Builders of car-body and general handling lines need a floor-standing six-axis industrial robot arm. It carries spot-welding guns, grippers and heavy parts between stations. They buy from a catalogue, bolt the arm down in a crowded cell, and run it for two shifts a day in short moves lasting a few seconds. The cell has dust, weld spatter and some splashing water.

Stations may stand anywhere round the base, so there can be no blind sector. If the control fails at full speed with full load, the arm must stop itself at the ends of its base, shoulder and elbow travel, and only small parts may need renewing. The controller stands in its own cabinet.

This is a middle-priced machine: cost matters, but less than downtime. The maker is a machine builder used to castings and heavy machining, and expects to sell 300 a year. Its shop cannot grind gear teeth. A small crew with one crane does the assembly.

| Need | Target or limit |
|---|---|
| Payload | 210 kg |
| Load centre from tool face | up to 300 mm ahead, 150 mm aside |
| Reach, base axis to wrist centre | 2,680 mm |
| Base rotation | full circle |
| Shoulder / elbow swing | at least 125° / 155° |
| Wrist bend | at least ±110° |
| Speed: base, shoulder, elbow | at least 80°/s |
| Speed: wrist roll and bend / tool turn | at least 115 / 180°/s |
| Repeatability | ±0.3 mm |
| Mass | at most 1,500 kg |
| Base on the floor, without plugs | within 950 × 700 mm, M20 anchors |
| Tool face | ISO 9409-1-125-6-M10 |
| Tool wiring on the upper arm | 24 V and four signals |
| Supply, protection | 400 V three-phase, IP54 |

## Design

**What the load asks of each axis**

The load weighs 210 × 9.81 = 2,060 N. I put the tool face 240 mm from the wrist centre. The load's centre then lies at most √(540² + 150²) = 560 mm from the wrist centre, which gives 1,150 N m on J4 or J5. J6 sees 2,060 × 0.15 = 310 N m.

With the load at the tool face and the forearm level, J3 carries about 4,860 N m. Of that, 2,060 × 1.525 = 3,140 is load and the rest is the estimated weight of the links. Both also lie above J3, so with the forearm 10° below level it is an estimated 4,940 N m. J2 sees up to about 11,600 N m. The offset load adds at most 2,060 × 0.32 = 660 N m to both.

**Dividing the reach**

J2 stands 326 mm ahead of J1. The lower arm is 1,070 mm long. The forearm is 1,285 mm long and runs 200 mm above J3. Stretched out level, that would give 326 + 1,070 + √(1,285² + 200²) = 2,696 mm. The shoulder leans only 80° forward, which takes 1,070 × (1 − sin 80°) = 16 mm off and leaves 2,680. With J2 only 310 mm ahead, the arm would fall those 16 mm short. Setting J2 and the balancer's trunnions forward together adds no load to J2 or J3. Every further 100 mm of forearm would cost J3 another 206 N m, so the forearm grows no longer.

**Carrying the shoulder's weight**

A size 500 cycloidal reducer is rated at 4,900 N m, which leaves about 6,700 N m to balance. A counterweight on a 0.6 m tail would need 6,700 / (9.81 × 0.6) = 1,140 kg, and the mass limit rules that out.

I use a spring balancer that lies behind the shoulder. Three nested coils pull a rod pinned 200 mm behind J2. Leaning either way draws the rod out, and the force rises from 19 to 37 kN. At full forward lean the lever is 197 mm, so the springs give 37 × 0.197 = 7.3 kN m. About 5,100 N m is left on J2 at worst, near 30° of lean.

The pull twists the turret's cheeks, so the barrel hangs on self-aligning roller bearings.

**Keeping the wrist motors off the wrist**

Three 9.4 kg motors at the wrist would add 28.2 × 9.81 × 1.285 = 355 N m to J3, which has nothing to spare. They stand above the elbow instead, and drive three concentric shafts through the forearm.

The outer shaft turns J4's reducer. The middle one reaches J5 through a bevel pair. The inner one reaches J6 through two bevel pairs with a spur pair between them. The price is more gears, and a controller that must compensate J5 and J6 when J4 turns.

The J4 pair runs at 20 m/s, so its flanks want grinding. A gear maker finishes the spur gears and laps the bevels.

**Motors and reducers**

J1 to J3 each have the same 38 N m motor, and J4 to J6 the same 9.6 N m one. Gearing is taken at 80% efficiency.

| Axis | Ratio | Motor gives, N m | Reducer rating, N m | Load asks, N m |
|---|---|---|---|---|
| J1 | 180 | 5,490 | 4,900 | acceleration only |
| J2 | 200 | 6,080 | 4,900 | 5,100; 5,760 offset |
| J3 | 188 | 5,720 | 4,900 | 4,940; 5,600 offset |
| J4 | 222 | 1,700 | 1,400 | 1,150 |
| J5 | 177 | 1,360 | 1,400 | 1,150 |
| J6 | 104 | 795 | 784 | 310 |

The reducers' preloaded bearings are also the joints' main bearings. On J1 to J3 the reducers bear 12,250 N m in starts and stops.

**Castings for the links**

At 300 a year, cored sand castings suit the hollow links. Weldments would need long jigging and stress relief, and the stops need solid lugs. The mass limit leaves room for ductile iron, which is more than twice as stiff as aluminium.

The forearm tube is 142 mm across with 8 mm walls. Where it begins, the load bends it with 2,060 × 1.37 = 2,820 N m, or 26 MPa, so stiffness sets its size. Most of their surface stays as cast. The gear case is cast aluminium.

**A full circle on J1**

A fixed post would cost the width of post and dog. Instead the turret's dog pushes a finger that slides ±42 mm along an M30 bolt, into a polyurethane ring at either end. The dog passes 180° both ways by nearly 2°.

The ring takes about 0.8 kJ. A loaded crash brings about 5 kJ, so there the bolt bends and is renewed. A runaway drive goes on pushing with 12,250 / 0.32 = 38 kN, though, which leaves 22 of the bolt's 60 kN to brake. The other 4.2 kJ would then push the finger 190 mm over. It stands only 65 mm above the bolt, so the dog could get past.

**Stopping a runaway shoulder or elbow**

A crash on J2 brings up to about 6.6 kJ, counting the work of drive and weight. J1's 218 cm³ ring takes 0.8 kJ, so rubber alone would need some 1,800 cm³: a 60 mm block over 600 mm long.

I put a thin buffer on a soft steel cup whose wall folds. At an estimated 250 kN over 26 mm it absorbs 6.5 kJ. That force isn't shown yet: on the wall's 502 mm² it makes 498 MPa, over twice the steel's yield, so the cup may fold at less and run out of room. All four cups sit on the lower arm and strike casting to casting, so the reducer's gearing is spared most of the blow. Its main bearings take nearly all of the cup's force.

**Cables**

Twelve motor and encoder cables and the tool's cable rise through an 80 mm tube in J1. Over the 560 mm upright length, 180° makes 320° a metre, and torsion cables are good for 360°. From the turret, the cables for J3 to J6 go on in a conduit through the hollow lower arm and arch over to the elbow. A socket there gives the tool 24 V and six signals. No cable enters the wrist.

**Assembly and service**

Heavy units, most of them built up on benches, are craned in: base and J1 reducer, turret, lower arm, balancer, elbow with forearm, then the wrist. The balancer is closed in a press. With the arm upright, a jacking screw through its back plate takes the springs' force off the pins. Shims set every bevel mesh. Each axis has reamed holes for a zeroing gauge.

**Check against the brief**

- Payload 210 kg: missed even at the tool face, where J2 is at worst about 4% over its continuous rating, and J3 about 1%. Moving cycles may average less, but that isn't worked out. The larger reducers below would cure it.
- Offset load: missed as a continuous rating. J2 and J3 run 18 and 14% over in the worst poses. That is under half the start and stop rating, and the motors need 36 and 37 of 38 N m, but dwelling there shortens reducer life. Both axes need the next larger reducer, geared 220:1, with their stops further out and the forearm higher, as J6's motor clears J3's housing by only 20 mm. With bigger castings that puts an estimated 65 kg more on the elbow, or 340 N m on J2 at 30° of lean. J2's motor then needs 6,100 / (220 × 0.8) = 35 of its 38 N m, to be checked against the castings' real weight.
- Reach: met, 2,680 mm from J1's axis to the wrist centre, with the shoulder at its 80° limit.
- Base rotation: met, ±180°.
- Shoulder and elbow: met, 140° and 174°.
- Wrist bend: met, ±125°; the tilting housing is cut away for the neck.
- Speeds: 90°/s or more on J1 to J3, 130 on J4 and J5, 200 on J6, by gearing. At 220:1, J2 and J3 keep 3,000 rpm / 220 = 82°/s. Lifting the full offset load at 80°/s takes 5,760 × 1.4 / 0.8 = 10.1 kW, or 10.7 with the larger reducers, from a 6 kW motor, which can hold for short moves at most; to be tested.
- Repeatability: to be tested.
- Mass: to be checked. The estimate is about 1,270 kg, or 1,400 with the larger reducers and their castings. Heavy castings could add 100 kg and use up the limit, so the first set must be weighed.
- Base: met, about 825 × 613 mm, with eight holes for M20.
- Tool face: met.
- Tool wiring: met, six signals.
- Supply: met, 400 V motors. IP54: to be tested.
- Runaway: missed on J1, to be tested on J2 and J3. J1 needs steel sleeves that fold behind its rings, and a finger, bolt and cheeks worked out for their force. The model below has none of this list's changes yet, and all of them hold up its release. The J2 cup may use 7.8° of its 8° of room. A stalled J3 drive with the offset load puts 223 MPa in its cup, close to the steel's 235. Both kinds of cup need thicker walls, sized by crushing samples and by a sum of J3's crash energy, and their lugs, anvils and the reducers' main bearings a new sum for the higher force. After a crash the castings need a crack test.
- Two shifts a day: the life of reducers and twisting cables has to be worked out for a typical cycle.
- Weld spatter: open, until conduit and outer cables are specified to resist it.
- Cost: not costed.

J4 to J6 have no mechanical stops and rely on the controller. Past 125° a runaway J5 would drive its housing into the neck; the damage is still to be assessed. The balancer springs reach about 820 MPa at full lean, because the barrel has no room for thicker wire. Upright they see about 440, and the spring maker must calculate their fatigue life over that swing before release. If it is too short, the barrel must grow.

design.py (build123d, millimetres) builds the pieces and their assembly, and ends with product, the parts list, where each made piece names the folder of its shop programs. Its other words: bodies: what moves as one, the first standing still; joins: how the copies of a body hold; joints: a tree, each at 0 in the pose drawn; stops: copies that meet at the end of a range; loops: pins that close a linkage; couples: gears, screws, belts and cables; followers: pushed along until they touch; springs: their two ends; order: each copy with the way it comes from, and how far; show: about six seconds of the product at work; stands: false if it is held, hung or bolted down; mounted: what a wall, door or bench holds; pushed: stays until it is moved on; yearly: how many are made in a year; spec: the ratings, loads, sizes and flows of such a product; drives: what moves each axis; tools: tool points with their payload; harnesses: wires and cables with their ends, holds and runs, cut to length. Part 1 of 5:

FILE: design.py
"""Six-axis industrial robot, 210 kg payload, 2680 mm reach, with a spring balancer and a shaft-driven in-line wrist."""

import math
from collections import defaultdict, namedtuple
from contextlib import contextmanager
from functools import cache

from build123d import *


# ---------------------------------------------------------------- ways to state sizes
# A face is named by the side that it looks to and its level; points on it are its other two coordinates, in x, y, z order.
SIDES = {"+X": (1, 0, 0), "-X": (-1, 0, 0), "+Y": (0, 1, 0), "-Y": (0, -1, 0), "+Z": (0, 0, 1), "-Z": (0, 0, -1)}
BOTH_SIDES = (("-Y", -1), ("+Y", 1))
# kind: drill, tap or ream; sink: a counterbore's diameter, its depth, and how far it clears above the face; runout: pitches drilled past a thread, if fewer than usual
Holes = namedtuple("Holes", "side level points d depth kind sink pitch runout", defaults=("drill", None, None, None))
# a machined bore, sunk from a face
Seat = namedtuple("Seat", "side level centre d depth")
# a turned piece along z from 0: steps of (diameter, end), grooves of (diameter, start, width), cones of (end, depth) that lead a seal's lip onto a step
Round = namedtuple("Round", "outer inner grooves cones", defaults=((), (), ()))
Gear = namedtuple("Gear", "module teeth start end")
Key = namedtuple("Key", "width length in_shaft in_hub")
Clip = namedtuple("Clip", "groove thick slot rim")
Motor = namedtuple("Motor", "square flange pilot shaft shaft_length key bolts bolt end_thread body brake length cap power")
Reducer = namedtuple("Reducer", "flange body pilot output length flange_from flange_to case_bolts case_bolt output_bolts output_bolt dowel input")
Clamp = namedtuple("Clamp", "bore length height pitch")
Socket = namedtuple("Socket", "body flange screws")
Buffer = namedtuple("Buffer", "d height")
# fold: the length of wall that stands free between the cup's collar and its lid
CrushCup = namedtuple("CrushCup", "d bore fold lid")
# A lug on the lower arm, with a cup and a buffer at either end, whose faces lie on rays that spread so far from its bearing.
# sides: inward and outward of the cups' axes; levels: its foot, where its milled part begins, and its top
Stop = namedtuple("Stop", "centre y radius bearing spread sides levels cup buffer")


def polar(radius, angle, centre=(0, 0)):
    return centre[0] + radius * math.cos(math.radians(angle)), centre[1] + radius * math.sin(math.radians(angle))


def ring(radius, count, start=0, centre=(0, 0)):
    return tuple(polar(radius, start + 360 * k / count, centre) for k in range(count))


def corners(u, v, centre=(0, 0)):
    return tuple((centre[0] + a * u, centre[1] + b * v) for a, b in ((1, 1), (-1, 1), (-1, -1), (1, -1)))


def shifted(points, by):
    return tuple((u + by[0], v + by[1]) for u, v in points)


def swung(points, angle):
    return tuple(polar(u, angle, polar(v, angle + 90)) for u, v in points)


def gauge_hole(side, level, at):
    """Each axis has one on either link; at its zero they stand side by side, and take the two pins of the zeroing gauge."""
    return Holes(side, level, [at], 6, 8, "ream")


def crush_cup(stop):
    """From its open end: spigot, collar, wall and lid."""
    collar = CRUSH_SPIGOT[1] + CRUSH_COLLAR[1]
    under, top = collar + stop.cup.fold, collar + stop.cup.fold + stop.cup.lid
    return Round(((CRUSH_SPIGOT[0] - EASY, CRUSH_SPIGOT[1]), (CRUSH_COLLAR[0], collar), (stop.cup.d, under), (stop.buffer.d, top)), ((stop.cup.bore, under), (0, top)))


# ---------------------------------------------------------------- shop sizes
AXIS = (0, 0)
PITCH = {3: 0.5, 4: 0.7, 5: 0.8, 6: 1, 8: 1.25, 10: 1.5, 12: 1.75, 16: 2}
CLEAR = {3: 3.4, 4: 4.5, 5: 5.5, 6: 6.6, 8: 9, 10: 11, 12: 13.5, 16: 17.5}
HEAD = {3: 5.5, 4: 7, 5: 8.5, 6: 10, 8: 13, 10: 16, 12: 18, 16: 24}
HEX_KEY = {3: 2.5, 4: 3, 5: 4, 6: 5, 8: 6, 10: 8, 12: 10, 16: 14}
STOCK = 3  # left on cast faces for machining
LEAD = 0.5  # lead-in chamfer of seats, spigots and shaft ends
LIP_ANGLE = 20  # of the cone that leads into a lip seal, DIN 3760
PRESS, SLIP, EASY = 0.012, 0.04, 0.15  # a shaft is so much over or under its bore; EASY: the large spigots of castings
SEAT = 0.07  # the circle-milled seat of a bought unit is so much over its nominal size
DRILL_POINT, JOBBER_POINT = 140, 118
TAP_RUNOUT, REAM_RUNOUT = 3, 2  # drilled deeper by so many pitches, or millimetres
BACKLASH = 0.12  # taken off each tooth
GASKET = 0.5
FOAM, FOAM_GAP = 3, 2  # a foam gasket, free and squeezed
DOWEL, DOWEL_LENGTH = 8, 20
# DIN 6885 sections; the hollow shafts take the 6 x 6, since a deeper seat would cut through their walls. No flank bears over 115 MPa at peak torque.
KEY_5, KEY_6, KEY_8, KEY_10 = Key(5, 22, 3, 2.3), Key(6, 16, 3.5, 2.8), Key(8, 32, 4, 3.3), Key(10, 45, 5, 3.3)
CLIPS = {17: Clip(16.2, 1, 1.1, 2.3), 20: Clip(19, 1.2, 1.3, 2.1), 35: Clip(33, 1.5, 1.6, 3.9), 40: Clip(37.5, 1.75, 1.85, 4.4), 55: Clip(52, 2, 2.15, 5)}  # DIN 471; the tapering rim is drawn even
SHIM, SHIMS = 1, {20: 28, 30: 42, 35: 45}  # DIN 988; the one behind each bevel gear is picked from 0.5 to 1.5 thick, to set contact and backlash
BEARINGS = {
    "6803": (17, 26, 5), "6903": (17, 30, 7), "6904": (20, 37, 9), "6004": (20, 42, 12), "6807": (35, 47, 7),
    "6907": (35, 55, 10), "6908": (40, 62, 12), "6010": (50, 80, 16), "6011": (55, 90, 18),
}
NEEDLES, PILOT_NEEDLES, RACE_EDGE = (40, 47, 20), (35, 42, 12), 0.3  # HK4020 and HK3512
CUP_SEAT, CUP_PLAY, RACEWAY = 0.03, 0.03, 0.008  # a needle cup's seat is N7, the circle of its needles then F7, and its shaft h5
NEEDLE_SEAT_D = NEEDLES[1] - CUP_SEAT
TUBE_SEAL, J4_SEAL, WRIST_SEAL, ROD_WIPER, PIVOT_SEAL = (90, 110, 12), (60, 80, 8), (50, 65, 8), (50, 58, 5), (40, 47, 4)
# The balancer's pull twists the turret's cheeks, so its trunnions run in self-aligning 22205 roller bearings: seat N7, journal g6
TRUNNION_BEARING, TRUNNION_SEAL, TRUNNION_FIT = (25, 52, 18), (40, 52, 5), 0.015
NIPPLE, GREASE_WAY = (10, 1, 5.5), 9  # DIN 71412 A: thread, pitch, length
PLUG, SMALL_PLUG = (12, 1.5, 17, 12), (8, 1, 12, 8)  # DIN 908: thread, pitch, collar, length
CONDUIT_CLAMP, BUNDLE_CLAMP, BRANCH_CLAMP, CLAMP_WIDTH = Clamp(54, 86, 66, 66), Clamp(38, 71, 58, 52), Clamp(30, 59, 42, 40), 30  # DIN 3015, groups 6, 5 and 4

# ---------------------------------------------------------------- axes, and the pose
J2 = (326, 670)  # ahead of J1, above the floor
ARM_LENGTH, ELBOW_OFFSET, FOREARM_LENGTH, FLANGE_FACE = 1070, 200, 1285, 240
LEAN, DIP, ROLL = 18.5, 11, 8.5  # lower arm back from upright, forearm below level, wrist about J4
J2_RANGE, J3_RANGE, OVERRUN = (-60, 80), (-100, 74), 1  # from the upright arm and the square forearm; the stops stand so much further out
# Each end stop of J2 and J3 is a polyurethane buffer on a cup of soft steel. The buffer takes bumps and a stalled drive.
# In a crash of the loaded arm at full speed the cup's wall folds at a steady force, and cup and buffer are renewed
J2_BUFFER, J3_BUFFER, BUFFER_STUD = Buffer(60, 10), Buffer(50, 10), (10, 10)
J2_CUP, J3_CUP = CrushCup(40, 31, 42, 12), CrushCup(38, 30.5, 39, 10)
CRUSH_SPIGOT, CRUSH_COLLAR = (34, 5), (48, 4)  # diameter and length; the collar lies on the lug
CRASH_SWING, CRASH_ROOM = 8, 4  # the degrees that an axis may run on once its buffer touches, and the room beside buffer and lug

# ---------------------------------------------------------------- motors and reducers
BIG = Motor(square=180, flange=20, pilot=114.3, shaft=35, shaft_length=65, key=KEY_10, bolts=100, bolt=12, end_thread=12, body=195, brake=240, length=300, cap=110, power=23)
SMALL = Motor(square=120, flange=12, pilot=110, shaft=22, shaft_length=42, key=KEY_8, bolts=72.5, bolt=8, end_thread=8, body=120, brake=150, length=200, cap=92, power=17)
SOCKET_HEIGHT = 12
# A reducer lies along z, from its output face toward its input side. Sizes and ratings are near those of stock frames; bolt circles and ratios are chosen to suit
J1_UNIT = Reducer(580, 490, 490, 450, 155, 8, 40, ring(268, 24, 7.5), 12, tuple(polar(200, g + a) for g in (60, 180, 300) for a in (-21, -12.5, 12.5, 21)), 16, (200, 0), 150)
J2_UNIT = Reducer(325, 280, 280, 253, 137, 95, 125, ring(152, 24, 7.5), 12, ring(105, 18, 10), 16, (75, 0), 55)
J3_UNIT = J2_UNIT._replace(flange_from=50, flange_to=80, output_bolts=ring(82, 15, 12), dowel=(55, 0))
WRIST_UNIT = Reducer(244, 206, 190, 170, 89, 56, 74, ring(113, 16, 11.25), 10, ring(68, 12, 15), 10, (68, 0), 72)
J6_UNIT = Reducer(190, 158, 140, 130, 75, 55, 70, tuple(polar(87, g + s * a) for g in (90, 270) for s in (1, -1) for a in (22.5, 40, 57.5)), 8, ring(51, 12, 15), 8, (28, 0), 38)
J1_RATIO, J2_RATIO, J3_RATIO, WRIST_RATIO, J6_RATIO = 46, 200, 188, 111, 101

# ---------------------------------------------------------------- base
BASE_HALF_X, BASE_HALF_Y, FOOT_X, FOOT_Y, FOOT_TOP = 333, 303, 178, 135, 30
BASE_UNDER, BASE_WALL, BASE_TOP, J1_FACE = 10, 12, 265, 305
BASE_FLOOR = BASE_UNDER + BASE_WALL
DRUM_D, RING_D, RING_UNDER = 536, 580, 212
SIDE_HALF, SIDE_FACE, SIDE_TOP = 172, 295, 195
NOSE_HALF, NOSE_FACE, NOSE_TOP = 148, 330, 178
TAIL_HALF, TAIL_TOP = 160, 203
BOX_BACK, BOX_FRONT, BOX_HALF, BOX_TOP = -455, -368, 215, 213
SIDE_PLATE, SIDE_PLATE_Z = (340, 158, 6), 91
REAR_PLATE, REAR_PLATE_Z = (400, 176, 6), 111
SIDE_WINDOW, REAR_WINDOW = (270, 116), (348, 132)
BATTERY_AT, BATTERY_BODY, BATTERY_LID = (-412, 95), (30, 78, 45), (38, 112, 4)
POST, POST_FACE, POST_FOOT = (20, 50, 100), 308, 198
BASE_CLAMP_X = -170
# J1's stop: the turret's dog pushes a finger along a greased bolt, into a buffer at either end, so that J1 passes 180 degrees both ways.
# Wherever the finger was left, the dog meets it flank on. Peak drive torque squeezes a buffer with 38 kN, 9 MPa; it takes about 0.8 kJ.
# In a harder crash the bolt, which ties both cheeks together, bends at 60 kN and is renewed; the cheeks then see about 100 MPa.
STOP_AXIS, STOP_TRAVEL, STOP_FLOOR, STOP_CHEEK = (-332, 257), 42, 210, 28
STOP_BOLT_D, STOP_BOLT = 30, (320, 85, 18.7)  # ISO 8765: length, thread, head
STOP_RING = (STOP_BOLT_D - 1, 80, 50)  # bore, outside, length: it grips the bolt, and so stays against its cheek
FINGER_WIDTH, FINGER_HUB, FINGER_TIP, FINGER_HEIGHT, FINGER_PLAY = 54, 48, 22, 65, 0.5
STOP_INSIDE = FINGER_HUB / 2 + STOP_TRAVEL + STOP_RING[2]
STOP_OUTSIDE = STOP_INSIDE + STOP_CHEEK
STOP_CHEEK_SIDE = [(-372, 198, 0), (-372, 297, 36), (-290, 297, 20), (-276, 258, 6), (-222, 258, 0), (-222, 198, 0)]
STOP_BORES = [Holes(side, way * STOP_OUTSIDE, [STOP_AXIS], STOP_BOLT_D + FINGER_PLAY, STOP_CHEEK) for side, way in BOTH_SIDES]
FINGER_BORE = Holes("+X", FINGER_HUB / 2, [(0, FINGER_WIDTH / 2)], STOP_BOLT_D + FINGER_PLAY, FINGER_HUB)
# J1's old grease leaves at the reducer's floor, through a nipple in the base's far corner
OUTLET_ANGLE, OUTLET_Z, OUTLET_NIPPLE = 42, 170, (18, 42, 22)  # the nipple's shank, length and flats
OUTLET_HOLE = Holes("+X", DRUM_D / 2, [(0, OUTLET_Z)], OUTLET_NIPPLE[0] + 2, BASE_WALL + 1)
OUTLET_TAP = Holes("+X", J1_UNIT.body / 2 - 1, [(0, J1_FACE - OUTLET_Z)], PLUG[0], 19, "tap", (OUTLET_HOLE.d, 0, 2), PLUG[1])
GLIDE_SHEET_D, GLIDE_THICK = 470, 2  # under the harness's loop
GLIDE_TAPS = Holes("+Z", BASE_FLOOR, [AXIS, (-185, 80), (-185, -80)], 6, BASE_WALL + 2, "tap")
BASE_DRAINS = Holes("-Z", BASE_UNDER, [(280, 0), (-240, -100)], 10, BASE_WALL)
BASE_BORE = Seat("+Z", BASE_TOP, AXIS, J1_UNIT.body + SEAT, 35)
FLOOR_BOLTS = Holes("+Z", FOOT_TOP, corners(295, 195) + corners(225, 265), 22, FOOT_TOP, sink=(40, 1, 1))  # for M20 anchors
BASE_DOWELS = Holes("+Z", FOOT_TOP, corners(295, 265), 8, FOOT_TOP, "ream")
BASE_TAPS = Holes("+Z", BASE_TOP, J1_UNIT.case_bolts, 12, 24, "tap")
SIDE_TAPS = [Holes(side, way * SIDE_FACE, corners(152, 64, (0, SIDE_PLATE_Z)), 6, 12, "tap") for side, way in BOTH_SIDES]
REAR_TAPS = Holes("-X", BOX_BACK, corners(188, 76, (0, REAR_PLATE_Z)) + corners(65, 78, (0, REAR_PLATE_Z)), 6, 16, "tap")
BATTERY_TAPS = Holes("-Y", -BOX_HALF, ring(48, 2, 90, BATTERY_AT), 4, 10, "tap")
POST_TAPS = Holes("+X", POST_FACE, ((0, 215), (0, 243)), 8, 14, "tap")
POST_DOWELS = Holes("+X", POST_FACE, ring(16, 2, 0, (0, 229)), DOWEL, 11, "ream")
BASE_CLAMP_TAPS = Holes("+Z", BASE_FLOOR + 12, ring(BUNDLE_CLAMP.pitch / 2, 2, 90, (BASE_CLAMP_X, 0)), 6, 17, "tap")
EARTH_TAP = BASE_CLAMP_TAPS._replace(points=[(-300, 110)])
# on the connector plate, which lies flat with its outside down
POWER_SOCKET, SIGNAL_SOCKET = Socket((111, 34), (140, 43), (65, 16)), Socket((64, 34), (93, 43), (41.5, 16))  # heavy-duty housings, sizes 24 B and 10 B
SOCKET_FLANGE, SOCKET_OUT, SOCKET_IN = 4, 26, 16
POWER_SOCKET_AT, SIGNAL_SOCKET_AT = (95, -32), (95, 32)
BOARD, BOARD_AT, BOARD_HOLES, STANDOFF = (120, 90, 1.6), (-70, 0), corners(55, 40), 10
SOCKET_TAPS = Holes("-Z", 0, corners(*POWER_SOCKET.screws, POWER_SOCKET_AT) + corners(*SIGNAL_SOCKET.screws, SIGNAL_SOCKET_AT), 4, REAR_PLATE[2] + 2, "tap")
STANDOFF_TAPS = Holes("+Z", REAR_PLATE[2], shifted(BOARD_HOLES, BOARD_AT), 3, REAR_PLATE[2] + 2, "tap")
POST_BOLTS = Holes("+X", POST[0], shifted(POST_TAPS.points, (0, -POST_FOOT)), CLEAR[8], POST[0])
POST_DOWEL_HOLES = Holes("+X", POST[0], shifted(POST_DOWELS.points, (0, -POST_FOOT)), DOWEL, POST[0], "ream")
POST_ZERO = gauge_hole("+X", POST[0], (0, POST[2] - 10))

# ---------------------------------------------------------------- turret
TURRET_UNDER, TURRET_D, TURRET_RIM_D = 300, 600, 560
DECK_UNDER, DECK_TOP, DECK_BACK, DECK_FRONT = 346, 385, -296, 362
WELL_D, WELL_FLOOR = 524, 338
BALANCER_Y, TRUNNION, CHEEK_OUT, CHEEK_THICK = -180, (-322, 675), 196, 28
NEAR_CHEEK = [(DECK_BACK, DECK_UNDER, 20), (-392, 585, 150), (-397, 754, 68), (-255, 754, 160), (340, 405, 30), (340, DECK_UNDER, 12)]
CHEEK_FACE, CHEEK_BEVEL = [(-286, DECK_UNDER + 3, 14), (-371, 589, 130), (-375, 733, 48), (-261, 733, 140), (330, 387, 20), (330, DECK_UNDER + 3, 8)], 10
CHEEK_POCKET = [(-270, 425, 20), (-325, 590, 30), (-225, 675, 40), (195, 425, 14)]  # in its inner face
DOG_R, DOG_WIDTH = 340, 40
WELL_DRAINS, WELL_DRAIN = (-92, -76, -60), (62, 320, 331)  # their bearings; width, floor and roof
FAR_CHEEK = [(-270, 325, 0), (DECK_BACK, 370, 0), (-392, 585, 150), (-397, 738, 62), (20, 805, 200), (270, 805, 0), (270, 325, 0)]
JAMB = 65
CABLE_WINDOW = [(-235, 380, 30), (-235, 660, 60), (JAMB, 725, 30), (JAMB, 380, 0)]
BOSS_D, BOSS_NEAR, BOSS_FAR = 376, -52, 95
PEDESTAL = [(120, 325, 0), (135, 620, 0), (470, 620, 0), (470, 490, 30), (425, 450, 40), (385, 350, 30), (285, 325, 0)]
PEDESTAL_SILL, PEDESTAL_BLEND = DECK_TOP + 15, 12  # the sill under the front pocket hands J1's torque from the deck to the ribs
PEDESTAL_POCKETS = [[(274, PEDESTAL_SILL, 15), (277, 480, 20), (402, 495, 10), (356, PEDESTAL_SILL, 30)], [(150, 341, 10), (156, 578, 15), (254, 482, 10), (247, 341, 10)]]
J2_FACE, J2_MOTOR_FACE, J2_ROOM_D = -60, 120, 336
J2_CASE_SEAT = J2_FACE + J2_UNIT.flange_from
J1_WHEEL, J1_PINION = Gear(2.5, 102, 0, 28), Gear(2.5, 26, 32, 62)
J1_MOTOR_ANGLE, J1_MOTOR_FACE, J1_WHEEL_Z = 120, 388, 320
J1_MOTOR_AT = polar(J1_WHEEL.module * (J1_WHEEL.teeth + J1_PINION.teeth) / 2, J1_MOTOR_ANGLE)
GEAR_ROOM_D, GEAR_ROOM_TOP, DOME_D = 272, 368, 308
PIN_HEAD_D, PIN_HEAD, PIN_SCREWS, PIN_SEAT, CHEEK_INSIDE = 100, 8, ring(36, 4), 190, 164
TURRET_CLAMP_AT, BRANCH_CLAMP_AT, DECK_CLAMP_AT = (-95, 745), (-245, -170), (-110, -298)
# J2's stop runs round the boss, between an anvil in the turret's nose and one on its far cheek
J2_STOP = Stop(centre=AXIS, y=8, radius=222, bearing=71, spread=25, sides=(-31, 52), levels=(-59, -20, 36), cup=J2_CUP, buffer=J2_BUFFER)
J2_ANVILS = {way: J2_STOP.bearing + way * (J2_STOP.spread + OVERRUN) - J2_RANGE[way < 0] for way in (-1, 1)}
TURRET_NOSE, NOSE_FAR = [(471, 640, 0), (504, 586, 12), (516, 507, 8), (440, 478, 0), (440, 560, 0)], 56
TURRET_PILOT = Seat("-Z", TURRET_UNDER, AXIS, J1_UNIT.output + SEAT, J1_FACE - TURRET_UNDER)
# The cable tube's bore and the face under its flange are cut from below, in one set-up with the J1 pilot, so that it runs true in its seal.
TUBE_SEAT = Seat("-Z", 350, AXIS, TUBE_SEAL[0], 41)
TUBE_PAD = Seat("+Z", J1_MOTOR_FACE + STOCK, AXIS, 128, STOCK)
J1_MOTOR_SEAT = Seat("+Z", J1_MOTOR_FACE, J1_MOTOR_AT, BIG.pilot + SEAT, 8)
J2_BORE = Seat("+Y", J2_CASE_SEAT, J2, J2_UNIT.body + SEAT, 20)
J2_PLATE_SEAT = Seat("+Y", BOSS_FAR, J2, 340, 6)
CAP_SEATS = [Seat(side, BALANCER_Y + way * CHEEK_OUT, TRUNNION, PIN_HEAD_D + 2, CHEEK_OUT - PIN_SEAT) for side, way in BOTH_SIDES]
TRUNNION_BORES = [Seat(side, BALANCER_Y + way * PIN_SEAT, TRUNNION, 50, 27) for side, way in BOTH_SIDES]
CHEEK_PADS = [Seat(side, BALANCER_Y - way * (CHEEK_INSIDE - STOCK), TRUNNION, 84, STOCK) for side, way in BOTH_SIDES[::-1]]  # faced through the bores, beside the barrel
TRUNNION_TAPS = [Holes(side, BALANCER_Y + way * PIN_SEAT, shifted(PIN_SCREWS, TRUNNION), 6, 15, "tap") for side, way in BOTH_SIDES]
TURRET_BOLTS = Holes("+Z", WELL_FLOOR, J1_UNIT.output_bolts, CLEAR[16], WELL_FLOOR - J1_FACE, sink=(28, 2, 1))
TURRET_DOWEL = Holes("-Z", J1_FACE, [J1_UNIT.dowel], DOWEL, 11, "ream")
J1_MOTOR_TAPS = Holes("+Z", J1_MOTOR_FACE, ring(BIG.bolts, 4, J1_MOTOR_ANGLE + 45, J1_MOTOR_AT), 12, 18, "tap")
TURRET_ZEROS = [gauge_hole("+X", DOG_R, (0, 312)), gauge_hole("+X", J2[0] + BOSS_D / 2, (-35, J2[1]))]  # J1 and J2
TUBE_TAPS = Holes("+Z", J1_MOTOR_FACE, ring(55, 4, 45), 5, 12, "tap")
J2_CASE_TAPS = Holes("+Y", J2_CASE_SEAT, shifted(J2_UNIT.case_bolts, J2), 12, 24, "tap")
J2_PLATE_SCREWS = ring(178, 12, 15)
J2_PLATE_TAPS = Holes("+Y", BOSS_FAR, shifted(J2_PLATE_SCREWS, J2), 8, 18, "tap")
LIFTING_TAPS = Holes("-Y", BALANCER_Y - CHEEK_OUT - 3, [(x, 381) for x in (-263, -213, 121, 171)], 12, 20, "tap")  # for the transport brackets
FAR_LIFTING_TAPS = [Holes("+Y", level + 6, ring(25, 2, 0, at), 12, 20, "tap") for level, at in ((BALANCER_Y + CHEEK_OUT, (-282, 460)), (BOSS_FAR - 4, (310, 381)))]
TURRET_CLAMP_TAPS = Holes("+Y", BALANCER_Y + CHEEK_OUT, ring(BUNDLE_CLAMP.pitch / 2, 2, 90, TURRET_CLAMP_AT), 6, 17, "tap")
DECK_CLAMP_TAPS = Holes("+Z", DECK_TOP, ring(CONDUIT_CLAMP.pitch / 2, 2, 90, DECK_CLAMP_AT) + ring(BRANCH_CLAMP.pitch / 2, 2, 0, BRANCH_CLAMP_AT), 6, 17, "tap")
TURRET_PORTS = Holes("+Z", J1_MOTOR_FACE, [(0, -105), (90, 60)], PLUG[0], 24, "tap", pitch=PLUG[1])  # grease inlet and vent
TRANSPORT_TAP = Holes("-Y", BOSS_NEAR, [(496, 558)], PLUG[0], 16, "tap", pitch=PLUG[1])  # for a transport strap; plugged in service
SPARE_TAPS = [Holes("-Y", BOSS_NEAR, [(454, 507)], 12, 16, "tap"), Holes("+X", DECK_FRONT, [(-210, 364)], 8, 14, "tap")]  # for a limit switch and a guard of the user's
# the J2 motor plate lies along z from its joint face
PLATE_THICK, PLATE_SPIGOT, PLATE_PAD_D = J2_MOTOR_FACE - BOSS_FAR, 5, 300
PLATE_BORE = Seat("+Z", PLATE_THICK, AXIS, BIG.pilot + SEAT, 8)
PLATE_BOLTS = Holes("+Z", PLATE_THICK, J2_PLATE_SCREWS, CLEAR[8], PLATE_THICK, sink=(14, 9, 0))
PLATE_TAPS = Holes("+Z", PLATE_THICK, ring(BIG.bolts, 4, 45), 12, 18, "tap")
PLATE_PORTS = Holes("+Z", PLATE_THICK, ring(135, 2, 90), PLUG[0], PLATE_THICK + PLATE_SPIGOT + 4, "tap", pitch=PLUG[1])
TUBE_COLLAR, TUBE_FLANGE, TUBE_LENGTH = 10, 6, 264
CABLE_TUBE = Round(((88, TUBE_COLLAR), (124, TUBE_COLLAR + TUBE_FLANGE), (TUBE_SEAL[0] - SLIP, TUBE_LENGTH)), ((80, TUBE_LENGTH),), cones=((TUBE_LENGTH, 2.5),))
BOOT_HEIGHT, BOOT_WALL, BOOT_NECK = 66, 2.5, 50
CABLE_TUBE_BOLTS = Holes("-Z", TUBE_COLLAR, TUBE_TAPS.points, CLEAR[5], TUBE_FLANGE)
J1_WHEEL_BLANK = Round(((260, 28),), ((110, 28),))
J1_WHEEL_BOLTS = Holes("+Z", 28, ring(65, 6), CLEAR[8], 28)
J1_PINION_BLANK = Round(((54, 32), (70, 62)), ((BIG.shaft, 62),))
TRUNNION_PIN = Round(((PIN_HEAD_D, PIN_HEAD), (50 - SLIP, 35), (TRUNNION_SEAL[0] - RACEWAY, 41.3), (TRUNNION_BEARING[0] - TRUNNION_FIT, 59)), (), cones=((41.3, 0.8),))
PIN_BOLTS = Holes("-Z", 0, PIN_SCREWS, CLEAR[6], PIN_HEAD, sink=(11, 4.5, 0))
PIN_NIPPLE = Holes("-Z", 0, [AXIS], NIPPLE[0], 12, "tap", pitch=NIPPLE[1])  # also takes the puller
TRUNNION_WAY = Holes("-Z", 0, [AXIS], GREASE_WAY, TRUNNION_PIN.outer[-1][1])  # grease enters behind the rollers and leaves under the seal's lip
SHAFT_SHOULDER = 7  # a motor shaft's collar, from its flange

# ---------------------------------------------------------------- lower arm: z from J2 to J3
J3 = (0, ARM_LENGTH)
ARM_FACE, ARM_PARTING, ARM_WALL = -275, -180, 14
SHOULDER_R, ELBOW_R, BACK_R, FRONT_LOW, FRONT_HIGH = 186, 158, 1094, 200, 875
# y, how far the outline lies inside its widest, and the front's x low and high
ARM_ROWS = [(ARM_FACE, 12, 138, 138), (-273, 8, 142, 141), (-267, 5, 149, 146), (-222, 1.5, 202, 181), (ARM_PARTING, 0, 204, 183), (-22, 4, 200, 179)]
ROOM_ROWS = [(ARM_FACE + ARM_WALL, 24, 128, 128), (-255, 18, 140, 138), (-215, 15, 188, 167), (-30, 18, 186, 165)]
ARM_GATE, GATE_FLAT = (ARM_PARTING, FRONT_LOW + 8), 203.5  # where the gate is ground off
SHOULDER_FACE, ELBOW_FACE, J3_FACE = -55, -125, -130
ARM_FAR_SIDE = [(SHOULDER_FACE - 3, -250), (SHOULDER_FACE - 3, 204), (-26, 207), (ELBOW_FACE - 3, 800), (ELBOW_FACE - 3, 1300)]
SHOULDER_FLOOR, ELBOW_FLOOR, ELBOW_LEDGE = -100, -165, -223
SHOULDER_RECESS = [(162, ARM_FACE), (151, -215), (148, SHOULDER_FLOOR - 8), (140, SHOULDER_FLOOR)]
ELBOW_RECESS = [(135, ARM_FACE), (119, ELBOW_LEDGE), (102, ELBOW_LEDGE), (100, ELBOW_FLOOR)]
LOWER_ARCH, UPPER_ARCH = ((41, 210), 88), ((28, 972), 80)
ROD_PIN, LUG_R, LUG_FAR = (-200, 10), 62, -124
FORK_GAP, FORK_ROOM, FORK_PAD_D = 62, 68, 64  # milled between the pads that the eye's spacers run on, and as cast round them
SCOOP_ROOM, SCOOP_LIP = 7, 10  # round the balancer, and further ahead of it, where it swings in
ARM_CLAMPS, CLAMP_PLATE, PAD_HEIGHT, PAD_PITCH = ((40, 346), (36, 821)), (86, 30, 10), 2, 30
SHOULDER_DISC_D, ELBOW_DISC_D, ELBOW_DISC_FLAT, DISC_THICK = 276, 234, 88, 2
SHOULDER_DISC_SCREWS, ELBOW_DISC_SCREWS = ring(129, 3, 0), tuple(polar(110, a) for a in (0, 90, 180))
ARM_PILOTS = [Seat("+Y", SHOULDER_FACE, AXIS, J2_UNIT.output + SEAT, 5), Seat("+Y", ELBOW_FACE, J3, J3_UNIT.output + SEAT, 5)]
ROD_PIN_SEAT = Seat("-Y", ARM_FACE - 1, ROD_PIN, PIN_HEAD_D + 2, 9)
ROD_PIN_BORE = Seat("-Y", ARM_FACE + PIN_HEAD, ROD_PIN, NEEDLES[0] + CUP_PLAY, LUG_FAR - ARM_FACE - PIN_HEAD + 1)
SHOULDER_BOLTS = Holes("-Y", SHOULDER_FLOOR, J2_UNIT.output_bolts, CLEAR[16], J2_FACE - SHOULDER_FLOOR, sink=(26, 17, 1))
ELBOW_BOLTS = Holes("-Y", ELBOW_FLOOR, shifted(J3_UNIT.output_bolts, J3), CLEAR[16], J3_FACE - ELBOW_FLOOR, sink=(26, 12, 1))
ARM_DOWELS = [Holes("+Y", J2_FACE, [J2_UNIT.dowel], DOWEL, 11, "ream"), Holes("+Y", J3_FACE, shifted([J3_UNIT.dowel], J3), DOWEL, 11, "ream")]
DISC_TAPS = [Holes("-Y", SHOULDER_FLOOR, SHOULDER_DISC_SCREWS, 5, 10, "tap"), Holes("-Y", ELBOW_LEDGE, shifted(ELBOW_DISC_SCREWS, J3), 5, 10, "tap")]
EYE_PIN = Round(((PIN_HEAD_D, PIN_HEAD), (NEEDLES[0] - RACEWAY, 148)), (), cones=((148, 1.6),))
EYE_NIPPLE = PIN_NIPPLE._replace(depth=22, sink=(18, 10, 0))  # sunk, clear of the conduit
EYE_WAYS = [Holes("-Z", 0, [AXIS], GREASE_WAY, BALANCER_Y - ARM_FACE + 2), Holes("+X", NEEDLES[0] / 2, [(0, BALANCER_Y - ARM_FACE)], 4, NEEDLES[0] / 2 - 1)]  # to the gap between the two cups
ROD_PIN_TAPS = Holes("-Y", ROD_PIN_BORE.level, shifted(PIN_SCREWS, ROD_PIN), 6, 15, "tap")
PAD_BOLTS = Holes("-Y", ARM_FACE - PAD_HEIGHT, [p for at in ARM_CLAMPS for p in ring(PAD_PITCH / 2, 2, 0, at)], CLEAR[6], ARM_WALL + PAD_HEIGHT, sink=(11, 9, 1))
CLAMP_PLATE_TAPS = Holes("+Z", CLAMP_PLATE[2], ring(PAD_PITCH / 2, 2) + ring(CONDUIT_CLAMP.pitch / 2, 2), 6, CLAMP_PLATE[2] + 2, "tap")
CLAMP_ACCESS = [Holes("+Y", level, ring(CONDUIT_CLAMP.pitch / 2, 2, 0, at), 14, 25) for level, at in zip((-48, -119), ARM_CLAMPS)]  # for the clamps' screws and their driver
# J3's stop stands on the far face, and runs in a track of the elbow housing
J3_STOP = Stop(centre=J3, y=-86, radius=198, bearing=270, spread=27, sides=(-32, 32), levels=(ELBOW_FACE, -114, -55), cup=J3_CUP, buffer=J3_BUFFER)
J3_ANVILS = {way: J3_STOP.bearing + way * (J3_STOP.spread + OVERRUN) + J3_RANGE[way > 0] for way in (-1, 1)}
J2_RIB, J3_RIB = (175, 310, ARM_FAR_SIDE[0][0] - ARM_WALL), (830, 920, ELBOW_FLOOR)  # across the inside of the far wall, under each lug: from z, to z, and its face
ARM_STOPS, LUG_DRAFT, LUG_BLEND = (J2_STOP, J3_STOP), 1, 5
CRUSH_SEAT = Holes("+Z", 0, [AXIS], *CRUSH_SPIGOT)
CRUSH_CUPS = {stop: crush_cup(stop) for stop in ARM_STOPS}
CRUSH_TAPS = {stop: Holes("+Z", shape.outer[-1][1], [AXIS], BUFFER_STUD[0], stop.cup.lid + 3, "tap") for stop, shape in CRUSH_CUPS.items()}  # also for the screw that jacks a spent cup out
ARM_ZEROS = [gauge_hole("+X", SHOULDER_R - 1, (-75, 0)), gauge_hole("-X", -ELBOW_R, (-145, ARM_LENGTH))]  # J2 and J3

# ---------------------------------------------------------------- balancer: x from the trunnions toward the rod pin
BARREL_D, BARREL_BORE, BARREL_BACK, BARREL_MOUTH, BARREL_BAND, BAND_D = 290, 266, -192, 328, 285, 298
BARREL_BOSS, BARREL_BOSS_D, BARREL_END = 162, 84, 12
BARREL_SEAT = Seat("+X", BARREL_MOUTH, AXIS, 268, 32)
BARREL_TRACK = Seat("-X", -177, AXIS, BARREL_BORE, 267)  # the spring plate's guide ring runs in it; it is bored, and later greased, through the back
BACK_SEAT = Seat("-X", BARREL_BACK, AXIS, 200, BARREL_END)
BACK_TAPS = Holes("-X", BARREL_BACK, ring(109, 8, 22.5), 6, BARREL_END + 2, "tap")
BACK_PLATE = Round(((236, 8), (BACK_SEAT.d - EASY, 18)))
BACK_PLATE_BOLTS = PIN_BOLTS._replace(points=BACK_TAPS.points)
BOSS_DEPTH, RELIEF_D, RELIEF = 24, 44, 1  # the relief in each floor clears the inner ring, and leads the grease to the rollers
BOSS_SEATS = [Seat(side, way * BARREL_BOSS, AXIS, TRUNNION_BEARING[1] - CUP_SEAT, BOSS_DEPTH) for side, way in BOTH_SIDES]  # bearing and seal are shut in between the seat's floor and the pin's shoulders
BARREL_TAPS = Holes("+X", BARREL_MOUTH, ring(141, 20, 9), 8, 20, "tap")
END_PLATE_THICK, END_SPIGOT, END_HUB, END_HUB_D = 24, 29, 75, 92
BUSH_SEATS = [Seat("-Z", 0, AXIS, ROD_WIPER[1], 6), Seat("+Z", END_HUB, AXIS, 60, END_HUB - 16)]
GREASE_RING = Seat("-Z", BUSH_SEATS[0].depth, AXIS, 54, 10)  # round the rod, between wiper and bush
BUSH_NIPPLE = Holes("+Y", BAND_D / 2, [(0, 11)], NIPPLE[0], 9, "tap", pitch=NIPPLE[1])  # underneath, reached with the arm leaning forward
BUSH_WAY = Holes("+Y", BAND_D / 2, BUSH_NIPPLE.points, GREASE_WAY, (BAND_D - GREASE_RING.d) / 2)
END_PLATE_BOLTS = Holes("-Z", 0, BARREL_TAPS.points, CLEAR[8], END_PLATE_THICK, sink=(14, 9, 0))
# Pressing closes the bush's bore by 0.05 and chrome adds 0.03 to the rod, which leaves 0.07 of play.
ROD_BUSH = Round(((BUSH_SEATS[1].d + 0.06, BUSH_SEATS[1].depth),), ((ROD_WIPER[0] + 0.07, BUSH_SEATS[1].depth),))
ROD_THREAD, ROD_PITCH, NUT_FLATS, NUT_HEIGHT = 30, 2, 46, 24
ROD = Round(((ROD_THREAD, 52), (50 - 2 * SLIP, 542), (ROD_THREAD, 578)), (), ((27, 32, 4), (27, 542, 4)))
ROD_THREADS = ((0, ROD.grooves[0][1]), (ROD.outer[-1][1], sum(ROD.grooves[1][1:])))  # from each tip to its relief
JACK_TAP = Holes("-Z", 0, [AXIS], PLUG[0], BACK_PLATE.outer[-1][1] + 3, "tap", pitch=PLUG[1])  # with the arm upright, a screw in place of the plug takes the springs' force off the pins
EYE_R, EYE_SHANK, EYE_LENGTH, EYE_WIDTH = 42, 54, 78, 48
EYE_BORE = Seat("+Z", EYE_WIDTH, AXIS, NEEDLE_SEAT_D, EYE_WIDTH)
EYE_TAP = Holes("-X", -EYE_LENGTH, [(0, EYE_WIDTH / 2)], ROD_THREAD, 40, "tap", pitch=ROD_PITCH)
EYE_LOCK = Holes("+Y", EYE_SHANK / 2, [(-60, EYE_WIDTH / 2)], 8, 15, "tap")
EYE_SPACER = Round(((62, 6), (NEEDLES[1] + SLIP, 8)), ((PIVOT_SEAL[1], PIVOT_SEAL[2]), (NEEDLES[0] + 0.5, 8)))  # between eye and fork; it carries a seal, and its spigot is pressed in behind the needle cup
# Wire, outside, active coils, free length: 85 N/mm together, and 19 to 37 kN over J2's range
# The spring maker coils them hot from 51CrV4, the middle one left-handed, grinds the ends square, shot-peens and presets them. At full lean they see
# 820, 820 and 750 MPa with curvature. They are 3.1, 4.1 and 4.5 diameters long, and would buckle between their guided seats from 5.2.
SPRINGS = {"Outer spring": (25, 256, 7.5, 720), "Middle spring": (19, 196, 10, 715), "Inner spring": (15, 148, 12, 600)}
# At both ends each spring is centred by a step, on which the next one sits; that keeps 5 mm between them, and to the greased bore.
SPRING_STEP, SPRING_PILOTS = 8, [outer - 2 * wire - 2 for wire, outer, *_ in SPRINGS.values()]
PISTON_RIM, GUIDE_RING = 16, (BARREL_BORE - 5, BARREL_BORE - 0.1, 9.5)  # ISO 10766 strip, 2.5 thick
PISTON_STEPS = tuple(zip((BARREL_BORE - 2, *SPRING_PILOTS), (PISTON_RIM, PISTON_RIM + SPRING_STEP, PISTON_RIM + 2 * SPRING_STEP, 54)))
PISTON = Round(PISTON_STEPS, ((72, 32), (ROD_THREAD + 0.5, 54)), ((GUIDE_RING[0], 3, GUIDE_RING[2] + 0.2),))  # cupped round the nut
PISTON_VENTS = Holes("-Z", 0, ring(47, 4), 12, PISTON_STEPS[-1][1])
END_SEATS = [END_SPIGOT + k * SPRING_STEP for k in range(len(SPRINGS))]

# ---------------------------------------------------------------- elbow housing and forearm: x along J4, from above J3
ELBOW_AXIS = (0, -ELBOW_OFFSET)
HOUSING_BACK, HOUSING_FRONT, HOUSING_NEAR, HOUSING_FAR, HOUSING_WALL = 140, 295, -112, 190, 13
HOUSING_SECTION = [(HOUSING_NEAR, -350, 60), (HOUSING_FAR, -344, 115), (HOUSING_FAR, 150, 45), (60, 167, 100), (-92, 167, 35), (-96, 118, 20), (HOUSING_NEAR, 100, 20)]
GEAR_ROOM = [(-97, -112, 40), (177, -112, 30), (177, 138, 35), (60, 153, 80), (-80, 153, 25), (-97, 70, 40)]
GEAR_ROOM_X = (160, 271)
J3_BOSS_D, J3_BOSS_FACE, J3_MOTOR_FACE, J3_ROOM_D = 360, 26, 34, 336
HORN_FAR, HORN_TOE = 10, 60  # behind the track, the horn of J3's stop is rooted along the boss and ahead of its own face
J3_CASE_SEAT = J3_FACE + J3_UNIT.flange_to
HOUSING_WEB = [(165, 99, 0), (104, 96, 50), (48, 15, 80), (20, -42, 0), (165, -100, 0)]
SIDE_PAD = [(128, -62, 10), (158, -55, 12), (192, -116, 8), (210, -114, 6), (215, -134, 8), (165, -150, 10)]
# wheel, pinion, and the motor's bearing from J4, from +y toward +z
WRIST_TRAINS = {4: (Gear(2, 80, 0, 18), Gear(2, 40, 76, 96), 37), 5: (Gear(2, 74, 0, 18), Gear(2, 46, 51, 71), -25), 6: (Gear(2, 36, 0, 18), Gear(2, 30, 18, 38), 114)}
MOTOR_AT = {axis: polar(wheel.module * (wheel.teeth + pinion.teeth) / 2, angle) for axis, (wheel, pinion, angle) in WRIST_TRAINS.items()}
WHEEL_X, SHAFT_TAIL = {4: 223, 5: 198, 6: 165}, 5
JOURNAL = {4: 55, 5: 35, 6: 17}
WHEEL_BLANKS = {axis: Round(((2 * (WRIST_TRAINS[axis][0].teeth + 2), 18), (hub, end)), ((JOURNAL[axis], end),)) for axis, hub, end in ((4, 66, 32), (5, 39, 20), (6, 21, 28))}
# The two long pinions end in a journal, which runs in a needle cup in the housing's front wall.
PINION_NOSE, PILOT_FACE = (PILOT_NEEDLES[0] - RACEWAY, 112), 246
PILOT_SEATS = {axis: Seat("-X", PILOT_FACE, MOTOR_AT[axis], PILOT_NEEDLES[1] - CUP_SEAT, PILOT_NEEDLES[2] + 2) for axis in (4, 5)}
PILOT_POCKETS = Holes("-X", PILOT_FACE, [seat.centre for seat in PILOT_SEATS.values()], 30, 24)
PINION_STEPS = {axis: ((36, pinion.start), (2 * (pinion.teeth + 2), pinion.end)) + (PINION_NOSE,) * (axis in PILOT_SEATS) for axis, (_, pinion, _) in WRIST_TRAINS.items()}
PINION_BLANKS = {axis: Round(steps, ((SMALL.shaft, steps[-1][1]),)) for axis, steps in PINION_STEPS.items()}
SERVICE_AT, SERVICE_PLATE, SERVICE_WINDOW, SERVICE_SCREWS = (48, -186), (204, 84, 6), (140, 56), corners(90, 31)
HOUSING_SKIN = HOUSING_FRONT - STOCK  # the front where it stays as cast
ROOT_D, ROOT_FRONT = 228, 322
ROOT_BORE = Seat("+X", HOUSING_FRONT, AXIS, 170, 33)
THRUST_FACE = Holes("+X", WHEEL_X[6] - SHAFT_TAIL - 0.5 + STOCK, [AXIS], 22, STOCK, sink=(22, STOCK, 0))  # keeps the two inner shafts from working backward
MOTOR_SEATS = [Seat("-X", HOUSING_BACK, at, SMALL.pilot + SEAT, 6) for at in MOTOR_AT.values()]
J3_BORE = Seat("-Y", J3_CASE_SEAT, ELBOW_AXIS, J3_UNIT.body + SEAT, 20)
J3_MOTOR_SEAT = Seat("+Y", J3_MOTOR_FACE, ELBOW_AXIS, BIG.pilot + SEAT, 8)
ROOT_TAPS = Holes("+X", HOUSING_FRONT, ring(99, 12)[:3] + ring(99, 12)[4:], 12, 23, "tap")
ROOT_DOWEL = Holes("+X", HOUSING_FRONT, [(0, 99)], DOWEL, 11, "ream")
WRIST_MOTOR_TAPS = Holes("-X", HOUSING_BACK, [p for at in MOTOR_AT.values() for p in ring(SMALL.bolts, 4, 45, at)], 8, 15, "tap")
J3_CASE_TAPS = Holes("-Y", J3_CASE_SEAT, shifted(J3_UNIT.case_bolts, ELBOW_AXIS), 12, 24, "tap")
J3_MOTOR_TAPS = Holes("+Y", J3_MOTOR_FACE, ring(BIG.bolts, 4, 45, ELBOW_AXIS), 12, 17.5, "tap", runout=2)  # they stay blind over the grease room
J3_PORTS = Holes("+Y", J3_BOSS_FACE, [polar(112, a, ELBOW_AXIS) for a in (160, 270)], PLUG[0], 25, "tap", pitch=PLUG[1])
GLAND_HEIGHT, USER_CABLE_D = 25, 6.8
GLAND_TAP = Holes("+Y", HOUSING_FAR, [(205, -186)], 16, HOUSING_WALL + 3, "tap", pitch=1.5)
SERVICE_SOCKET_TAPS = SOCKET_TAPS._replace(points=corners(*SIGNAL_SOCKET.screws))
SERVICE_TAPS = Holes("+X", HOUSING_SKIN, shifted(SERVICE_SCREWS, SERVICE_AT), 8, 16, "tap")
HOUSING_PORTS = [Holes("-Y", HOUSING_NEAR, [(225, 2)], PLUG[0], 18, "tap", pitch=PLUG[1]), Holes("-Y", HOUSING_NEAR - 8, [(158, -95)], PLUG[0], 16, "tap", pitch=PLUG[1])]
DRAIN_WAY = HOUSING_PORTS[1]._replace(d=10, depth=48, kind="drill")  # from the lower plug into the gear room
HOUSING_ZERO = gauge_hole("-X", -J3_BOSS_D / 2, (-35, -ELBOW_OFFSET))
ELBOW_CLAMP_AT = (215, 25)
ELBOW_CLAMP_TAPS = Holes("+Y", HOUSING_FAR + 20, ring(CONDUIT_CLAMP.pitch / 2, 2, 90, ELBOW_CLAMP_AT), 6, 17, "tap")
J4_FACE = 1024
FOREARM_NOSE, COLLAR_FACE, COLLAR_D, TUBE_D, TUBE_WALL = 255, J4_FACE - WRIST_UNIT.flange_to, 246, 142, 8
CREST = {HOUSING_FRONT: (68, 153), ROOT_FRONT: (60, 140), 390: (40, 94), 470: (22, 68)}  # half width and height of the fairing on the root
FOREARM_PADS, FOREARM_PAD_TOP = (528, 718), 80
RETAINER = (82, 122, 3)
RETAINER_TAPS = Holes("-X", FOREARM_NOSE, ring(54, 4, 45), 5, 12, "tap")
ROOT_SEAT = Seat("-X", FOREARM_NOSE, AXIS, BEARINGS["6011"][1] - PRESS, BEARINGS["6011"][2])
COLLAR_SEAT = Seat("+X", COLLAR_FACE, AXIS, WRIST_UNIT.pilot + SEAT, 18)
ROOT_SPIGOT = 8
ROOT_BOLTS = Holes("+X", ROOT_FRONT, ROOT_TAPS.points, CLEAR[12], ROOT_FRONT - HOUSING_FRONT, sink=(20, 7, 50))

FOREARM_DOWEL = ROOT_DOWEL._replace(side="-X")
COLLAR_TAPS = Holes("+X", COLLAR_FACE, WRIST_UNIT.case_bolts, 10, 20, "tap")
PAD_TAPS = Holes("+Z", FOREARM_PAD_TOP, [(x, y) for x in FOREARM_PADS for y in (-22, 22)], 8, 12, "tap")  # for the user's equipment
J4_SEAL_SEAT = Seat("+X", 876, AXIS, J4_SEAL[1], J4_SEAL[2])  # in the wall that closes the J4 reducer's grease room
COLLAR_PORTS = [Holes(side, way * 104, [(890, 0)], PLUG[0], 32, "tap", (19, 8, 6), PLUG[1]) for side, way in BOTH_SIDES]  # its inlet and outlet
FOREARM_ZERO = gauge_hole("-Z", -COLLAR_D / 2, (COLLAR_FACE - 12, 0))
# The three shafts begin behind their wheels
J4_SHAFT = Round(((55 + PRESS, 55), (60, 640), (J4_SEAL[0] - EASY, 675), (55 - SLIP, 757)), ((47 - PRESS, 7), (44, 757)), cones=((675, 2),))
J5_SHAFT = Round(((35 + PRESS, 32), (38, 650), (29, 666), (34, 688)), ((30 - PRESS, 7), (24, 688)))
J6_RELIEF = (17, 672, 8)  # behind the spline, where the broach's chips break off: diameter, start, width
# Its mouth is a pilot on the stub shaft, next to that one's rear bearing: the 690 mm span whirls at 5600 rpm, and turns at 2900 at most.
J6_SHAFT = Round(((17 + PRESS, 40), (22, 723)), ((0, 670), (13, 704), (17, 723)))
WHEEL_KEY_AT, J4_KEY_AT = {4: SHAFT_TAIL + 10, 5: SHAFT_TAIL + 11, 6: SHAFT_TAIL + 14}, 738
J5_SPLINE, J6_SPLINE = Gear(1, 32, 666, 688), Gear(1, 14, 0, 22)
J5_SOCKET, J6_SOCKET = J5_SPLINE._replace(start=0, end=24), J6_SPLINE._replace(start=680, end=704)

# ---------------------------------------------------------------- wrist: x along J4 and y along J5, from the wrist centre
WRIST_BACK, WRIST_FLANGE_D, NECK_D, THROAT_D = J4_FACE - FOREARM_LENGTH, 200, 110, 96
BALL_R, BALL_ROOM_R, THROAT_BORE, J5_FACE, J5_FLANGE_D = 61, 51, 74, 60, 166
J5_FLANGE_BACK, THROAT_BLEND = 31, 10
LAYSHAFT = (102, 0)
SMALL_MITRE, LARGE_MITRE, NOSE_MITRE = Gear(3, 16, 19, 36), Gear(3, 22, 31, 57), Gear(3, 22, 50, 69)  # start and end: the hub, from the cones' apex
MITRE_FACE, MITRE_HUBS = 10, {SMALL_MITRE: (20, 34), LARGE_MITRE: (30, 54), NOSE_MITRE: (35, 54)}  # bore and outside
NOSE_RECESS = BEARINGS["6004"][1] - PRESS  # the J5 bevel pinion carries the J6 stub shaft's front bearing; a second shim, under that, takes up what the first one leaves
# The other bevel gears stand proud of their shafts' ends, so that an end screw clamps each on its shim, whatever that one's thickness
MITRE_PROUD = 1
# The small ones are centred by a ground bore and driven by a hexagon, which leaves 6.4 mm of rim under the toe
HEX_FLATS, HEX_ROUND, HEX_LENGTH = 15, 17, 10
SMALL_BACK = SMALL_MITRE.end + SHIM
CROSS_WHEEL, LAY_WHEEL = Gear(2, 55, 2, 17), Gear(2, 47, 2, 17)
SPUR_BLANKS = {gear: Round(((28, gear.start), (2 * (gear.teeth + 2), gear.end)), ((20, gear.end),)) for gear in (CROSS_WHEEL, LAY_WHEEL)}
CASE_INNER, CASE_FOOT, CASE_PARTING, CASE_FLOOR, CASE_RIM, COVER_THICK = -62, -86, -99, -106, -129, 8
CASE_DISC_D, CASE_SPLIT, COVER_R, COVER_SPAN, COVER_EDGE, NOSE_D = 192, 56, 79, 84, 3, 55
COVER_BOSS_AT, COVER_BOSS_D, COVER_BOSS, CASE_RIBS = (20, 0), 60, 2, (-5, 30)
TILT_D, TILT_NEAR, TILT_CHEEK, TILT_FAR = 244, 64, 100, J5_FACE + WRIST_UNIT.flange_from
J6_FACE = 210
TILT_FRONT = J6_FACE - J6_UNIT.flange_to
J5_SWING = 125
CROSS_START = SMALL_MITRE.start + MITRE_PROUD
CROSS_SHAFT = Round(((HEX_ROUND, HEX_LENGTH), (20 + PRESS, 26), (24, 77), (20 + PRESS, 107)))
CROSS_KEY, CROSS_TAP = 94.5, Holes("-Z", 0, [AXIS], 6, 16, "tap")
CARTRIDGE_LENGTH = -WRIST_BACK - 1 - NOSE_MITRE.end - SHIM - CLIPS[35].thick
CARTRIDGE = Round(((100, 12), (THROAT_BORE - SLIP, 50), (65, CARTRIDGE_LENGTH)), ((62 - PRESS, 12), (51, CARTRIDGE_LENGTH - 10), (55 - PRESS, CARTRIDGE_LENGTH)))
CARTRIDGE_BOLTS = Holes("-Z", 0, ring(43, 4, 45), CLEAR[5], 12, sink=(9.5, 6, 0))
J5_STUB_X, J6_STUB_X = -427, -444
J5_STUB = Round(((40 - 4 * SLIP, 162), (40 + PRESS, 179), (44, 345.5), (35 + PRESS, 376.5)), ((30, 30), (26 - PRESS, 35), (24, 376.5)))
J6_STUB = Round(((16, 22), (11.4, 34), (17 - SLIP, 44), (17 + PRESS, 52), (19, 54), (22, 395), (20 + PRESS, 414), (HEX_ROUND, 414 + HEX_LENGTH)))
J6_STUB_TAP = CROSS_TAP._replace(side="+Z", level=J6_STUB.outer[-1][1])
TILT_SHAFT_Y = LARGE_MITRE.start + MITRE_PROUD
TILT_SHAFT = Round(((30 + PRESS, 26), (62, 30), (55 - SLIP, 123)), ((0, 38), (40, 123)))
TILT_TAP = Holes("-Z", 0, [AXIS], 10, 25, "tap")
J5_STUB_KEY, TILT_KEYS = 366.5, (14, 64)
CARTRIDGE_SEATS = [Seat("-X", WRIST_BACK, AXIS, 102, 13), Seat("-X", WRIST_BACK + 13, AXIS, THROAT_BORE, 40)]
WRIST_PILOT = Seat("-X", WRIST_BACK - 3, AXIS, WRIST_UNIT.output + SEAT, 3)
J5_SPIGOT_D, J5_SPIGOT, J5_MOUTH_D = 100, 3, 76
SLEEVE = Round(((NOSE_D - SLIP, 15), (88, 24), (50 + PRESS, 69)), ((37 - PRESS, 9), (33, 60), (37 - PRESS, 69)))
SLEEVE_SEAT = Seat("-Y", -SMALL_BACK - SLEEVE.outer[0][1], AXIS, NOSE_D, 13)
SLEEVE_BOLTS = Holes("+Z", SLEEVE.outer[1][1], ring(36, 8, 22.5), CLEAR[5], 9, sink=(9.5, 5, 0))
SLEEVE_TAPS = Holes("-Y", SLEEVE_SEAT.level, SLEEVE_BOLTS.points, 5, 14.5, "tap")
LAY_SEATS = [Seat("-Y", CASE_FLOOR, LAYSHAFT, 37 - PRESS, 9), Seat("+Y", -SMALL_BACK, LAYSHAFT, 37 - PRESS, 9)]
LAY_WAY = Holes("-Y", CASE_FLOOR, [LAYSHAFT], 32, 62)
J4_OUTPUT_TAPS = Holes("-X", WRIST_BACK, WRIST_UNIT.output_bolts, 10, 18, "tap")
J5_OUTPUT_TAPS = Holes("+Y", J5_FACE, WRIST_UNIT.output_bolts, 10, 18, "tap")
WRIST_DOWELS = [Holes("-X", WRIST_BACK, [WRIST_UNIT.dowel], DOWEL, 11, "ream"), Holes("+Y", J5_FACE, [WRIST_UNIT.dowel], DOWEL, 11, "ream")]
CARTRIDGE_TAPS = Holes("-X", WRIST_BACK + 13, CARTRIDGE_BOLTS.points, 5, 12, "tap")
NECK_PAD = (-134, 0)
NECK_RIB = ((40, -180, 13), (92, WRIST_BACK + 27, 7))  # foot and tip: radius, front, half thickness
NECK_TAPS = Holes("-Y", -NECK_D / 2 - 2, ring(11, 2, 90, NECK_PAD), 6, 9, "tap")  # for a dress-pack bracket
NECK_BOSS_D, NECK_BOSS = 14, 17  # in the grease room, from the pad's face: they keep these open threads blind
# Grease goes in under the bevel gears at the wrist centre, and leaves on top of the neck.
WRIST_PORTS = [Holes(side, level, [at], SMALL_PLUG[0], 17, "tap", pitch=SMALL_PLUG[1]) for side, level, at in (("-Z", -BALL_R - 1, AXIS), ("+Z", NECK_D / 2 + 4, (-176, 0)))]
WRIST_ZEROS = [gauge_hole("-Z", -WRIST_FLANGE_D / 2, (WRIST_BACK + 10, 0)), gauge_hole("-Z", -J5_FLANGE_D / 2, (0, 49))]  # J4 and J5
